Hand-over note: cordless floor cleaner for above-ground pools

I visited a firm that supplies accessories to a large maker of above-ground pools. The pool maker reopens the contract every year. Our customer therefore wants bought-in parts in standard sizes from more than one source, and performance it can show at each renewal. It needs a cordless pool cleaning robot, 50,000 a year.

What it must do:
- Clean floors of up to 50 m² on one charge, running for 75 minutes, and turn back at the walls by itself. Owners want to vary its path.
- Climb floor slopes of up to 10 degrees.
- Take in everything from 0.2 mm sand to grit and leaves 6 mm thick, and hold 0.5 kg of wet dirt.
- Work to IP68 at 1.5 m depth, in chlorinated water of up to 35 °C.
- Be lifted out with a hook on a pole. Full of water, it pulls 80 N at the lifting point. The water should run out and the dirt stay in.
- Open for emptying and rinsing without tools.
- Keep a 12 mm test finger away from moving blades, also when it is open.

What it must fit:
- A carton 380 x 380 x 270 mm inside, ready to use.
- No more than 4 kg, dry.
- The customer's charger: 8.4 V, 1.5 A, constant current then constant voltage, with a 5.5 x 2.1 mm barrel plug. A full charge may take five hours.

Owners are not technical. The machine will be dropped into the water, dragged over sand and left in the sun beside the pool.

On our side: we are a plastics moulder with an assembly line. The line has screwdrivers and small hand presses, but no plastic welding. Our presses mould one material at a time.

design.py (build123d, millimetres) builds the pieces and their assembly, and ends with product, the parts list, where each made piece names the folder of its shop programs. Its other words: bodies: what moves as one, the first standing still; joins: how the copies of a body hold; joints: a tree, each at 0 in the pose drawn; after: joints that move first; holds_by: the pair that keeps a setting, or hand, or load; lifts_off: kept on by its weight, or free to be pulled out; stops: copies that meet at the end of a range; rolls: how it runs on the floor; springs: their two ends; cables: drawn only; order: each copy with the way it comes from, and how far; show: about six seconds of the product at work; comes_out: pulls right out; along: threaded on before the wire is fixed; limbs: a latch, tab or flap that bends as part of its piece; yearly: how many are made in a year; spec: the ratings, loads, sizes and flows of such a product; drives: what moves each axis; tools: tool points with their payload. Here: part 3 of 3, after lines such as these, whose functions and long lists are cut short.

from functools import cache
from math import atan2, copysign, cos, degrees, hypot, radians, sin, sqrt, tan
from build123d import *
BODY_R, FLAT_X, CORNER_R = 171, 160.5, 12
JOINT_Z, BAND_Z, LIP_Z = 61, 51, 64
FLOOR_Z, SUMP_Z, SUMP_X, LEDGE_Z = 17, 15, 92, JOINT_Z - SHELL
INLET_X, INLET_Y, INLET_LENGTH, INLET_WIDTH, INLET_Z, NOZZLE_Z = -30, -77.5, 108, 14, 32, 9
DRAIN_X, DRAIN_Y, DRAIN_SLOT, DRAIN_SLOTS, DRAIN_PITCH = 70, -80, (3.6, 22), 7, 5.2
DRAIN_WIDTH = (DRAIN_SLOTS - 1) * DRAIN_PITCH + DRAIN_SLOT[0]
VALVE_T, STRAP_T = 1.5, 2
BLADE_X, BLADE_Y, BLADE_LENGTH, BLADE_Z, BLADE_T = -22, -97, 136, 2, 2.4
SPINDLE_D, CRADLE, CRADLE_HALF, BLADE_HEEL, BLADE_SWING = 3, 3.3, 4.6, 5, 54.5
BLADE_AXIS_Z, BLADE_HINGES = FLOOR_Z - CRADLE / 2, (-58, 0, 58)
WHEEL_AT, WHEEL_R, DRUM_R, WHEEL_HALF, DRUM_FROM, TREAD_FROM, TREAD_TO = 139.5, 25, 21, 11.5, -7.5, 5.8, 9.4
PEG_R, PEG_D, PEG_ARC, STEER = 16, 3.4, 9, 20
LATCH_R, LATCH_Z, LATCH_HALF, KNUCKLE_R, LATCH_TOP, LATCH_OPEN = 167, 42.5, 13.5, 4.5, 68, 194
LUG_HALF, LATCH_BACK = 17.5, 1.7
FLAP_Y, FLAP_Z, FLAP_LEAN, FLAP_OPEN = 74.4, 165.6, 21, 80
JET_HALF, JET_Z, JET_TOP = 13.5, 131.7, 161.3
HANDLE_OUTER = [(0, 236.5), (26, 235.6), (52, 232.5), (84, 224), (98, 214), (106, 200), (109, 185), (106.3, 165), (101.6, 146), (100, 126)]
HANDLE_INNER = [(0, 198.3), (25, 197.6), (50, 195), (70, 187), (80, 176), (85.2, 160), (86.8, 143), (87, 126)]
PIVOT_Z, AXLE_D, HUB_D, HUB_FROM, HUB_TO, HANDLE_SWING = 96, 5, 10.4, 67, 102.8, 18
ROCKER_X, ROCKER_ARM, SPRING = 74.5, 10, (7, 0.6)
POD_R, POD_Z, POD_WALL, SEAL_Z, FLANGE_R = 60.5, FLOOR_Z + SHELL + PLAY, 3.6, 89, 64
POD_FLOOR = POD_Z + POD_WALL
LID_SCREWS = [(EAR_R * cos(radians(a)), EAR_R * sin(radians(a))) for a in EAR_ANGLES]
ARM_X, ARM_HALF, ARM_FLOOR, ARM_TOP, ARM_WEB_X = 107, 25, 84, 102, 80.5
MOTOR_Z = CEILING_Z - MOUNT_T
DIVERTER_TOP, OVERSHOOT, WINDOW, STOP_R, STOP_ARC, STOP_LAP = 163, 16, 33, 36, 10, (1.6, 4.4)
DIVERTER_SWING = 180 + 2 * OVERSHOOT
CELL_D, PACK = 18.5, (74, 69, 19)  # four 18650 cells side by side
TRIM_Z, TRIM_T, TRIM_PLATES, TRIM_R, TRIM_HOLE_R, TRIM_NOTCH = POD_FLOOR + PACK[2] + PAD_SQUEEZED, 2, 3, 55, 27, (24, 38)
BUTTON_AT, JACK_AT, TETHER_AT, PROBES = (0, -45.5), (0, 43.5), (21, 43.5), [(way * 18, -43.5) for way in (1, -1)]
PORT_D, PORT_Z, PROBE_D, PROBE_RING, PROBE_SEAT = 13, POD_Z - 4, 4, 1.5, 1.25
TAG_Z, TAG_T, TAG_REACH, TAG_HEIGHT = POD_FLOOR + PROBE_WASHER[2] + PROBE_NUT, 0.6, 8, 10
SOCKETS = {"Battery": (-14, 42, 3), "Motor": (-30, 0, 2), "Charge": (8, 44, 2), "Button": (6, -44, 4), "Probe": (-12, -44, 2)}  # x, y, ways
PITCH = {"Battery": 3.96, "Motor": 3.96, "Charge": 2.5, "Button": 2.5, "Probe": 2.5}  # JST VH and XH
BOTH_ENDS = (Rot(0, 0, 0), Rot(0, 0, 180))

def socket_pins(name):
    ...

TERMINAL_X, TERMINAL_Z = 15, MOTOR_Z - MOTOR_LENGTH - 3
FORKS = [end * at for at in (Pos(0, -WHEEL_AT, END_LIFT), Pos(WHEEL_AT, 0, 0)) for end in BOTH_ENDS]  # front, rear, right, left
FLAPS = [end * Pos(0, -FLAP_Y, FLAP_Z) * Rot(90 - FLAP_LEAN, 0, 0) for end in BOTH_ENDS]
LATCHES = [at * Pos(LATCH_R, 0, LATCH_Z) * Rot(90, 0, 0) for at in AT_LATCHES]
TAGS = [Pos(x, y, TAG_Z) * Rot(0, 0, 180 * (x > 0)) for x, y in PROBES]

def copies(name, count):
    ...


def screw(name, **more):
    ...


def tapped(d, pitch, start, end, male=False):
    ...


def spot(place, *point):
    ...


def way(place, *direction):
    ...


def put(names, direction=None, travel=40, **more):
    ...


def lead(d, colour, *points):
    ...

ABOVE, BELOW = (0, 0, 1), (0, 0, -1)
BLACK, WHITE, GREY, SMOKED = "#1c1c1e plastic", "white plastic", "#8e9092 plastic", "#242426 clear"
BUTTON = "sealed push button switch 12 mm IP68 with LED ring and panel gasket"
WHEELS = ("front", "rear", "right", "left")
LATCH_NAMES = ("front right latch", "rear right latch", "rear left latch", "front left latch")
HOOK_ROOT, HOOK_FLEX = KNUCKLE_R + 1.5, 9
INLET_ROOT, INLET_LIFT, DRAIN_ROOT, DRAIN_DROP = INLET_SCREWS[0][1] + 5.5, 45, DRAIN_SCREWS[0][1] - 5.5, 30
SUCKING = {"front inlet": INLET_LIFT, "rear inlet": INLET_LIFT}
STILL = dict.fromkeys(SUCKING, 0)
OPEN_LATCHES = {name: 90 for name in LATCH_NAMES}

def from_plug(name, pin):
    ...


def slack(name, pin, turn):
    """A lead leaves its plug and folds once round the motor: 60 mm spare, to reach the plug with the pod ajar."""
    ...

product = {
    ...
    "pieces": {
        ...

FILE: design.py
        "Button plunger": {"bought": BUTTON, "material": "stainless steel 316", "finish": "stainless steel", "grams": 1},
        "Button nut": {"bought": "panel nut M12x0.75", "material": "brass", "finish": "nickel", "grams": 1.2, "threads": [tapped(12, 0.75, (0, 0, 0), (0, 0, 2.5))]},
        "Charging socket": {"bought": "sealed DC panel socket 5.5x2.1, 3 A, IP68 with panel gasket", "material": "brass", "finish": "nickel", "grams": 4, "threads": [tapped(8, 1, (0, 0, 0), (0, 0, -8), True)]},
        "Socket nut": {"bought": "panel nut M8x1", "material": "brass", "finish": "nickel", "grams": 1, "threads": [tapped(8, 1, (0, 0, 0), (0, 0, 2))]},
        **{f"{name} connector": {"bought": f"JST {'VH 10 A' if PITCH[name] > 3 else 'XH 3 A'} connector, {ways} ways, header with plug", "material": "PA6", "finish": WHITE, "grams": ways * 0.6} for name, (_, _, ways) in SOCKETS.items()},
        "Flap pin": screw("stainless rod 2.5 mm, cut to 38 and deburred", grams=1.5),
        "Axle clip": screw("DIN6799 4"),
        "Axle washer": screw("plain washer 5.3x12x1", grams=0.7),
        "Water probe": screw("flanged button head screw M4x16", grams=2.2, threads=[tapped(PROBE_D, 0.7, (0, 0, 0), (0, 0, -16), True)]),  # 0.18 N m on its seal nut is 9 MPa under the flange
        "Probe washer": screw("large washer 4.3x12x1", grams=0.8),
        "Seal nut": screw("ISO4035 M4"),
        "Probe terminal": {"bought": "angled crimp ring terminal M4", "material": "brass", "finish": "tin", "grams": 0.5},
        "Probe nut": screw("ISO10511 M4"),
        "Motor screw": screw("ISO10642 M4x8"),  # with a locking patch
        "Impeller washer": screw("ISO7089 M3"),
        "Impeller nut": screw("ISO10511 M3"),
        **{f"{name} washer": screw("large washer 3.2x9x0.8", grams=0.35) for name in ("Inlet", "Drain", "Blade", "Diverter", "Plug")},
        **{f"{name} screw": screw("TAPPING 2.9x9.5") for name in ("Inlet", "Blade", "Diverter", "Plug", "Deck", "Board", "Mount")},
        **{f"{name} screw": screw("TAPPING 2.9x13") for name in ("Drain", "Handle")},
        **{f"{name} screw": screw("TAPPING 3.5x16") for name in ("Cap", "Lid", "Pod", "Trim")},
    },
    "bodies": {
        "tray": ["Tray-1"],
        "top": ["Dome-1", "Jet cap-1", "Pod housing-1", "Pod lid-1", "Pod seal-1", "Pump motor-1", "Motor mount-1", "Pump deck-1", "Control board-1", "Battery-1", "Battery pad-1",
                "Power button-1", "Button nut-1", "Charging socket-1", "Socket nut-1", "Port plug-1", "Plug washer-1", "Plug screw-1", "Diverter washer-1", "Diverter screw-1", *[f"{name} connector-1" for name in SOCKETS],
                *[c for name, count in (("Cap screw", 4), ("Flap pin", 2), ("Handle axle", 2), ("Axle washer", 2), ("Axle clip", 2), ("Centring spring", 2), ("Lid screw", len(LID_SCREWS)), ("Pod screw", 8), ("Shaft seal", 2),
                                        ("Motor screw", 2), ("Mount screw", 3), ("Deck screw", 3), ("Board screw", 3), ("Ballast", 2), ("Trim plate", TRIM_PLATES), ("Trim screw", 2),
                                        ("Water probe", 2), ("Probe seal", 2), ("Probe washer", 2), ("Seal nut", 2), ("Probe terminal", 2), ("Probe nut", 2)) for c in copies(name, count)]],
        "impeller": ["Motor rotor-1", "Impeller-1", "Impeller washer-1", "Impeller nut-1"],
        "diverter": ["Diverter-1"],
        "handle": ["Handle-1", *copies("Magnet", 2), *copies("Handle pivot", 2), *copies("Handle screw", 2)],
        "button": ["Button plunger-1"],
        "front flap": ["Jet flap-1"],
        "rear flap": ["Jet flap-2"],
        "front blade": ["Scraper blade-1"],
        "rear blade": ["Scraper blade-2"],
        "front fork": ["Fork-1", "Axle pin-1", "Friction ring-1"],
        "rear fork": ["Fork-2", "Axle pin-2", "Friction ring-2"],
        **{f"{side} wheel": [f"Wheel-{k + 1}"] for k, side in enumerate(WHEELS)},
        **{name: [f"Latch-{k + 1}"] for k, name in enumerate(LATCH_NAMES)},
    },
    "joins": [
        *[[f"Axle pin-{k}", f"Fork-{k}", "snap"] for k in (1, 2, 3, 4)],
        *[[f"Fork-{k}", "Tray-1", "snap"] for k in (1, 2, 3, 4)],  # the end forks are snapped in like the others, but still turn
        *[[pin, "Tray-1", "snap"] for pin in copies("Latch pin", 4)],
        ["Filter frame-1", "Filter mesh-1", "overmould"],
        ["Filter frame-1", "Tray-1", "rests"],  # and the dome's skirt holds it there
        *[[pin, "Jet cap-1", "press"] for pin in copies("Flap pin", 2)],
        *[[seal, "Pod lid-1", "press"] for seal in copies("Shaft seal", 2)],
        *[[f"Magnet-{k}", f"Handle pivot-{k}", "glue"] for k in (1, 2)],
        ["Battery pad-1", "Battery-1", "glue"],
        *[[f"{name} connector-1", "Control board-1", "solder"] for name in SOCKETS],
    ],
    "joints": [
        {"name": "lift off", "type": "slide", "on": "tray", "moves": "top", "at": [0, 0, JOINT_Z], "axis": ABOVE, "range": [0, 80], "comes_out": True, "lifts_off": True, "after": OPEN_LATCHES},
        {"name": "pump", "type": "hinge", "on": "top", "moves": "impeller", "at": [0, 0, MOTOR_Z], "axis": ABOVE},
        {"name": "diverter", "type": "hinge", "on": "top", "moves": "diverter", "at": [0, 0, DIVERTER_TOP], "axis": ABOVE, "range": [0, DIVERTER_SWING], "holds_by": "load"},
        {"name": "handle", "type": "hinge", "on": "top", "moves": "handle", "at": [0, 0, PIVOT_Z], "axis": [1, 0, 0], "range": [-HANDLE_SWING, HANDLE_SWING]},
        {"name": "button", "type": "slide", "on": "top", "moves": "button", "at": [*BUTTON_AT, POD_Z], "axis": ABOVE, "range": [0, 1.4]},
        *[{"name": f"{side} flap", "type": "hinge", "on": "top", "moves": f"{side} flap", "at": spot(at, 0, 0, 0), "axis": way(at, -1, 0, 0), "range": [0, FLAP_OPEN], "holds_by": "load"} for side, at in zip(WHEELS, FLAPS)],
        *[{"name": f"{side} blade", "type": "hinge", "on": "tray", "moves": f"{side} blade", "at": spot(end, BLADE_X, BLADE_Y, BLADE_AXIS_Z), "axis": way(end, 1, 0, 0), "range": [0, BLADE_SWING], "holds_by": "load"} for side, end in zip(WHEELS, BOTH_ENDS)],
        *[{"name": f"{side} fork", "type": "hinge", "on": "tray", "moves": f"{side} fork", "at": spot(FORKS[k], 0, 0, JOINT_Z), "axis": ABOVE, "range": [-STEER, STEER], "holds_by": [f"Friction ring-{k + 1}", "Tray-1"]} for k, side in enumerate(WHEELS[:2])],
        *[{"name": f"{side} wheel", "type": "hinge", "on": f"{side} fork" if k < 2 else "tray", "moves": f"{side} wheel", "at": spot(FORKS[k], 0, 0, WHEEL_R), "axis": [1, 0, 0]} for k, side in enumerate(WHEELS)],
        *[{"name": name, "type": "hinge", "on": "tray", "moves": name, "at": spot(LATCHES[k], 0, 0, 0), "axis": way(LATCHES[k], 0, 0, -1), "range": [0, LATCH_OPEN], "after": {f"{name} hook": HOOK_FLEX}, "holds_by": [f"Latch-{k + 1}", "Dome-1"]} for k, name in enumerate(LATCH_NAMES)],
    ],
    "stops": [
        *[{"joint": "diverter", "at": at, "between": ["Diverter-1", "Jet cap-1"]} for at in (0, DIVERTER_SWING)],
        *[{"joint": "handle", "at": at, "between": [pivot, "Pod lid-1"]} for pivot in copies("Handle pivot", 2) for at in (-HANDLE_SWING, HANDLE_SWING)],
        *[{"joint": f"{side} flap", "at": at, "between": [f"Jet flap-{k + 1}", "Jet cap-1"]} for k, side in enumerate(WHEELS[:2]) for at in (0, FLAP_OPEN)],
        *[{"joint": f"{side} blade", "at": at, "between": [f"Scraper blade-{k + 1}", "Tray-1"]} for k, side in enumerate(WHEELS[:2]) for at in (0, BLADE_SWING)],
        *[{"joint": f"{side} fork", "at": at, "between": [f"Fork-{k + 1}", "Tray-1"]} for k, side in enumerate(WHEELS[:2]) for at in (-STEER, STEER)],
        *[{"joint": name, "at": LATCH_OPEN, "between": [f"{name} hook", "Tray-1"]} for name in LATCH_NAMES],
    ],
    "limbs": [*[{"name": f"{side} inlet", "of": f"Inlet flap-{k + 1}", "box": [[INLET_X - INLET_LENGTH, INLET_ROOT, -1], [INLET_X + INLET_LENGTH, INLET_Y + INLET_WIDTH, VALVE_T + 1]],
                 "at": spot(end, INLET_X, INLET_ROOT, INLET_Z + VALVE_T / 2), "axis": way(end, 1, 0, 0), "range": [0, INLET_LIFT]} for k, (side, end) in enumerate(zip(WHEELS, BOTH_ENDS))],
              *[{"name": f"{side} drain", "of": f"Drain flap-{k + 1}", "box": [[DRAIN_X - DRAIN_WIDTH, DRAIN_Y - DRAIN_SLOT[1], -1], [DRAIN_X + DRAIN_WIDTH, DRAIN_ROOT, VALVE_T + 1]],
                 "at": spot(end, DRAIN_X, DRAIN_ROOT, FLOOR_Z - VALVE_T / 2), "axis": way(end, 1, 0, 0), "range": [0, DRAIN_DROP]} for k, (side, end) in enumerate(zip(WHEELS[2:], BOTH_ENDS))],
              *[{"name": f"{name} hook", "of": f"Latch-{k + 1}", "box": [[-KNUCKLE_R, HOOK_ROOT, -LATCH_HALF - 1], [KNUCKLE_R + 1, LATCH_TOP - LATCH_Z + 1, LATCH_HALF + 1]],
                 "at": spot(LATCHES[k], KNUCKLE_R - LATCH_BACK / 2, HOOK_ROOT, 0), "axis": way(LATCHES[k], 0, 0, -1), "range": [0, HOOK_FLEX]} for k, name in enumerate(LATCH_NAMES)]],
    "springs": [{"copy": f"Centring spring-{k + 1}", "from": ["top", spot(end, ROCKER_X, ROCKER_ARM, ARM_FLOOR)], "to": ["handle", spot(end, ROCKER_X, ROCKER_ARM, PIVOT_Z)]} for k, end in enumerate(BOTH_ENDS)],
    # The jet rocks the robot on its side wheels onto the leading end wheel, which alone steers while the trailing one hangs 1.2 clear.
    # So each end fork sets the curve of one direction, and the way back is not the way out: 4 degrees give a radius of 2 m.
    "rolls": {"along": [0, 1, 0], "wheels": [[f"{side} wheel", f"Wheel-{k + 1}"] for k, side in enumerate(WHEELS)]},
    # At 2200 rpm the impeller takes 0.07 N m and makes 4.5 kPa: 70 litres a minute leave a duct of 27 x 30 at 1.5 m/s, for 1.7 N of thrust.
    # The two seals add 0.008 N m, so the motor (0.024 N m an ampere, 0.55 ohm) works at 87% of its rating, on 3.5 A and 26 W; nine tenths of 44.4 Wh last 92 minutes.
    # Of its 7.5 W of loss, 4.5 go through the mount and the lid and 3 through the pod's air: the can runs 31 K over the pool, the air 8 K.
    "drives": [{"joint": "pump", "by": ["Pump motor-1", "Motor rotor-1"], "rated": 0.09, "peak": 0.21, "speed": 13200, "brake": False}],
    "tools": [{"on": "Tray-1", "at": [INLET_X, INLET_Y, NOZZLE_Z], "payload_kg": 0.5}],
    # Battery rail, 7.4 V, 3.5 A at work, limited to 9 A: pack, 18 AWG leads, 7 A fuse, MOSFET bridge with its shunt, 18 AWG leads, motor. The pack's third lead is its thermistor.
    # Charge rail, 8.4 V 1.5 A from a constant-current, constant-voltage charger: socket, 22 AWG leads, 2 A fuse, two MOSFETs back to back, pack.
    # The controller shuts that switch only while the socket shows 8.6 V or less and the cells are between 0 and 45 C, and opens it when they are full.
    # Logic rail, 5 V 30 mA from the regulator, which pack or charger feeds: controller, Hall sensor (switched off at rest), button and its lamp (four leads), water probes (one lead each).
    # The sensor reads a pivot's magnet through the lid, 200 to 300 mV to either side of upright, and is zeroed whenever the pump stands.
    # The bridge starts the pump at half speed for two seconds: 9 mN m of swirl swing the diverter against 0.2 of friction from its weight.
    # It reverses when the handle rises, or after a minute without a wall. The button, dry probes, a stall or a flat battery turn it off.
    "cables": [
        *[lead(d, colour, *slack("Battery", k, 1), ((socket_pins("Battery")[k][0], 42, POD_FLOOR + 17), BELOW), ((socket_pins("Battery")[k][0], PACK[1] / 2, POD_FLOOR + 9.5), (0, -1, 0)))
          for k, (d, colour) in enumerate(((1.8, "red"), (1, "yellow"), (1.8, "black")))],
        *[lead(1.8, colour, from_plug("Motor", k), ((-20, side * 15, TERMINAL_Z + 12), (0.3, side * 0.3, -1)), ((-11, side * 19, TERMINAL_Z + 0.5), (1, 0, -0.2)), ((0, side * (TERMINAL_X + 0.8), TERMINAL_Z), (1, -side * 0.4, 0)))
          for k, (side, colour) in enumerate(((-1, "red"), (1, "black")))],
        *[lead(1.3, colour, *slack("Charge", k, -1), ((JACK_AT[0] + 3 * k - 1.5, JACK_AT[1], POD_Z + 13), BELOW)) for k, colour in enumerate(("red", "black"))],
        *[lead(1, colour, *slack("Button", k, 1), ((BUTTON_AT[0] + x, BUTTON_AT[1] + y, POD_Z + 21), BELOW))
          for k, (x, y, colour) in enumerate(((-2, 2, "white"), (-2, -2, "black"), (2, 2, "green"), (2, -2, "black")))],
        *[lead(1, "blue", *slack("Probe", k, -1), (spot(TAGS[1 - k], TAG_REACH, 0, TAG_HEIGHT), BELOW)) for k in (0, 1)],
    ],
    "order": [
        put("Tray-1"),
        put(copies("Inlet flap", 2), ABOVE, 60), put(copies("Inlet washer", 4), ABOVE, 60), put(copies("Inlet screw", 4), ABOVE, 60),
        put(copies("Drain mesh", 2), ABOVE, 60), put(copies("Drain frame", 2), ABOVE, 60), put(copies("Drain flap", 2), BELOW), put(copies("Drain washer", 8), BELOW), put(copies("Drain screw", 8), BELOW),
        put(copies("Scraper blade", 2), BELOW), put(copies("Blade washer", 6), BELOW), put(copies("Blade screw", 6), BELOW),
        *[step for k, at in enumerate(FORKS) for step in (
            {"group": f"castor {k + 1}", "steps": [put(f"Fork-{k + 1}"), put(f"Wheel-{k + 1}", BELOW, 50), put(f"Axle pin-{k + 1}", way(at, 1, 0, 0), 45), *([put(f"Friction ring-{k + 1}", ABOVE)] if k < 2 else [])]},
            put(f"@castor {k + 1}", BELOW, 80))],
        put("Filter foam-1", ABOVE),
        {"group": "filter", "steps": [put("Filter mesh-1"), put("Filter frame-1", ABOVE)]},  # the frame comes out of its mould with the mesh in it
        put("@filter", ABOVE),
        {"group": "drive", "steps": [
            put(["Pump motor-1", "Motor rotor-1"]), put("Motor mount-1", ABOVE, 60), put(copies("Motor screw", 2), ABOVE)]},
        {"group": "electronics", "steps": [put("Control board-1"), put([f"{name} connector-1" for name in SOCKETS], BELOW)]},
        {"group": "base", "steps": [
            put("Pod housing-1"), put(["Power button-1", "Button plunger-1"], BELOW), put("Button nut-1", ABOVE, 80), put("Charging socket-1", BELOW), put("Socket nut-1", ABOVE, 80),
            put(copies("Probe seal", 2), BELOW), put(copies("Water probe", 2), BELOW), *[put(copies(name, 2), ABOVE, 80) for name in ("Probe washer", "Seal nut", "Probe terminal", "Probe nut")], put("Port plug-1", BELOW), put("Plug washer-1", BELOW), put("Plug screw-1", BELOW),
            put(copies("Ballast", 2), ABOVE, 80), put("Battery-1", ABOVE, 80), put("Battery pad-1", ABOVE, 60), *[put(plate, ABOVE, 60) for plate in copies("Trim plate", TRIM_PLATES)], put(copies("Trim screw", 2), ABOVE, 70), put("Pod seal-1", ABOVE)]},
        *[{"group": f"pivot {k}", "steps": [put(f"Handle pivot-{k}"), put(f"Magnet-{k}", ABOVE)]} for k in (1, 2)],
        {"group": "pod", "steps": [
            put("Pod lid-1"), *[put(seal, ABOVE) for seal in copies("Shaft seal", 2)], put("@drive", BELOW, 80), put(copies("Mount screw", 3), BELOW, 70),
            put("@electronics", BELOW, 70), put(copies("Board screw", 3), BELOW, 60), put("@base", BELOW, 70), put(copies("Lid screw", len(LID_SCREWS)), ABOVE),
            put("Pump deck-1", ABOVE), put(copies("Deck screw", 3), ABOVE), put("Impeller-1", ABOVE), put("Impeller washer-1", ABOVE), put("Impeller nut-1", ABOVE),
            put(copies("Centring spring", 2), ABOVE), put("@pivot 1", ABOVE), put("@pivot 2", ABOVE),
            *[put(f"{name}-{k + 1}", way(end, 1, 0, 0), 55) for k, end in enumerate(BOTH_ENDS) for name in ("Axle washer", "Handle axle")], put(copies("Axle clip", 2), ABOVE)]},
        {"group": "head", "steps": [put("Jet cap-1"), put("Diverter-1", BELOW, 60), put("Diverter washer-1", BELOW, 60), put("Diverter screw-1", BELOW, 60)]},  # in full view, with the window at an outlet
        {"group": "hood", "steps": [
            put("Dome-1"), put("@head", ABOVE), put(copies("Cap screw", 4), BELOW, 100),
            *[step for k, at in enumerate(FLAPS) for step in (put(f"Jet flap-{k + 1}", way(at, 0, 0, 1)), put(f"Flap pin-{k + 1}", (1, 0, 0), 45))],
            put("@pod", BELOW, 120), put(copies("Pod screw", 8), BELOW, 90), put("Handle-1", ABOVE),
            *[put(f"Handle screw-{k + 1}", path=[way(end, 0, -13.5, 0), way(end, 0, -4, 25), way(end, 0, -40, 0)]) for k, end in enumerate(BOTH_ENDS)]]},
        put("@hood", ABOVE, 90),
        *[step for k, at in enumerate(LATCHES) for step in (put(f"Latch-{k + 1}", path=[[0, 0, 1], way(at, 30, 0, 0)]), put(f"Latch pin-{k + 1}", way(at, 0, 0, 1), 45))],
    ],
    "show": [
        {"move": {"front fork": STEER, "rear fork": -STEER}, "seconds": 0.4},
        {"move": {"front fork": 4, "rear fork": 0}, "seconds": 0.3},
        {"move": {"pump": -720, "front flap": FLAP_OPEN, **SUCKING}, "seconds": 0.5},
        {"move": {"pump": -1080, "roll": 30, "handle": HANDLE_SWING, "rear blade": BLADE_SWING}, "seconds": 0.3},
        {"move": {"pump": -2880, "roll": 280}, "seconds": 1.3, "steady": True},
        {"move": {"pump": -3240, "handle": 0}, "seconds": 0.3},
        {"move": {"front flap": 0, "rear blade": 0, **STILL}, "seconds": 0.3},
        {"move": {"pump": -2520, "diverter": DIVERTER_SWING}, "seconds": 0.5},
        {"move": {"pump": -1800, "rear flap": FLAP_OPEN, "roll": 250, "handle": -HANDLE_SWING, "front blade": BLADE_SWING, **SUCKING}, "seconds": 0.5},
        {"move": {"pump": 0, "roll": 0}, "seconds": 1.3, "steady": True},
        {"move": {"rear flap": 0, "handle": 0, "front blade": 0, **STILL}, "seconds": 0.4},
    ],
    "spec": {
        "size": [2 * FLAT_X, 2 * BODY_R, HANDLE_OUTER[0][1]], "grams": 3300, "volts": 7.4, "watts": 26, "ip": 68, "run_hours": 1.25,
        "flows": [{"of": "water", "bar": 0.045, "in": [INLET_X, INLET_Y, NOZZLE_Z + 3], "out": [0, -FLAP_Y, (JET_Z + JET_TOP) / 2], "open": {"front flap": FLAP_OPEN, **SUCKING}}],
        "loads": [{"on": "Handle-1", "newtons": 80, "way": ABOVE, "at": [0, 0, HANDLE_INNER[0][1]]}],  # lifted out full of water
    },
}
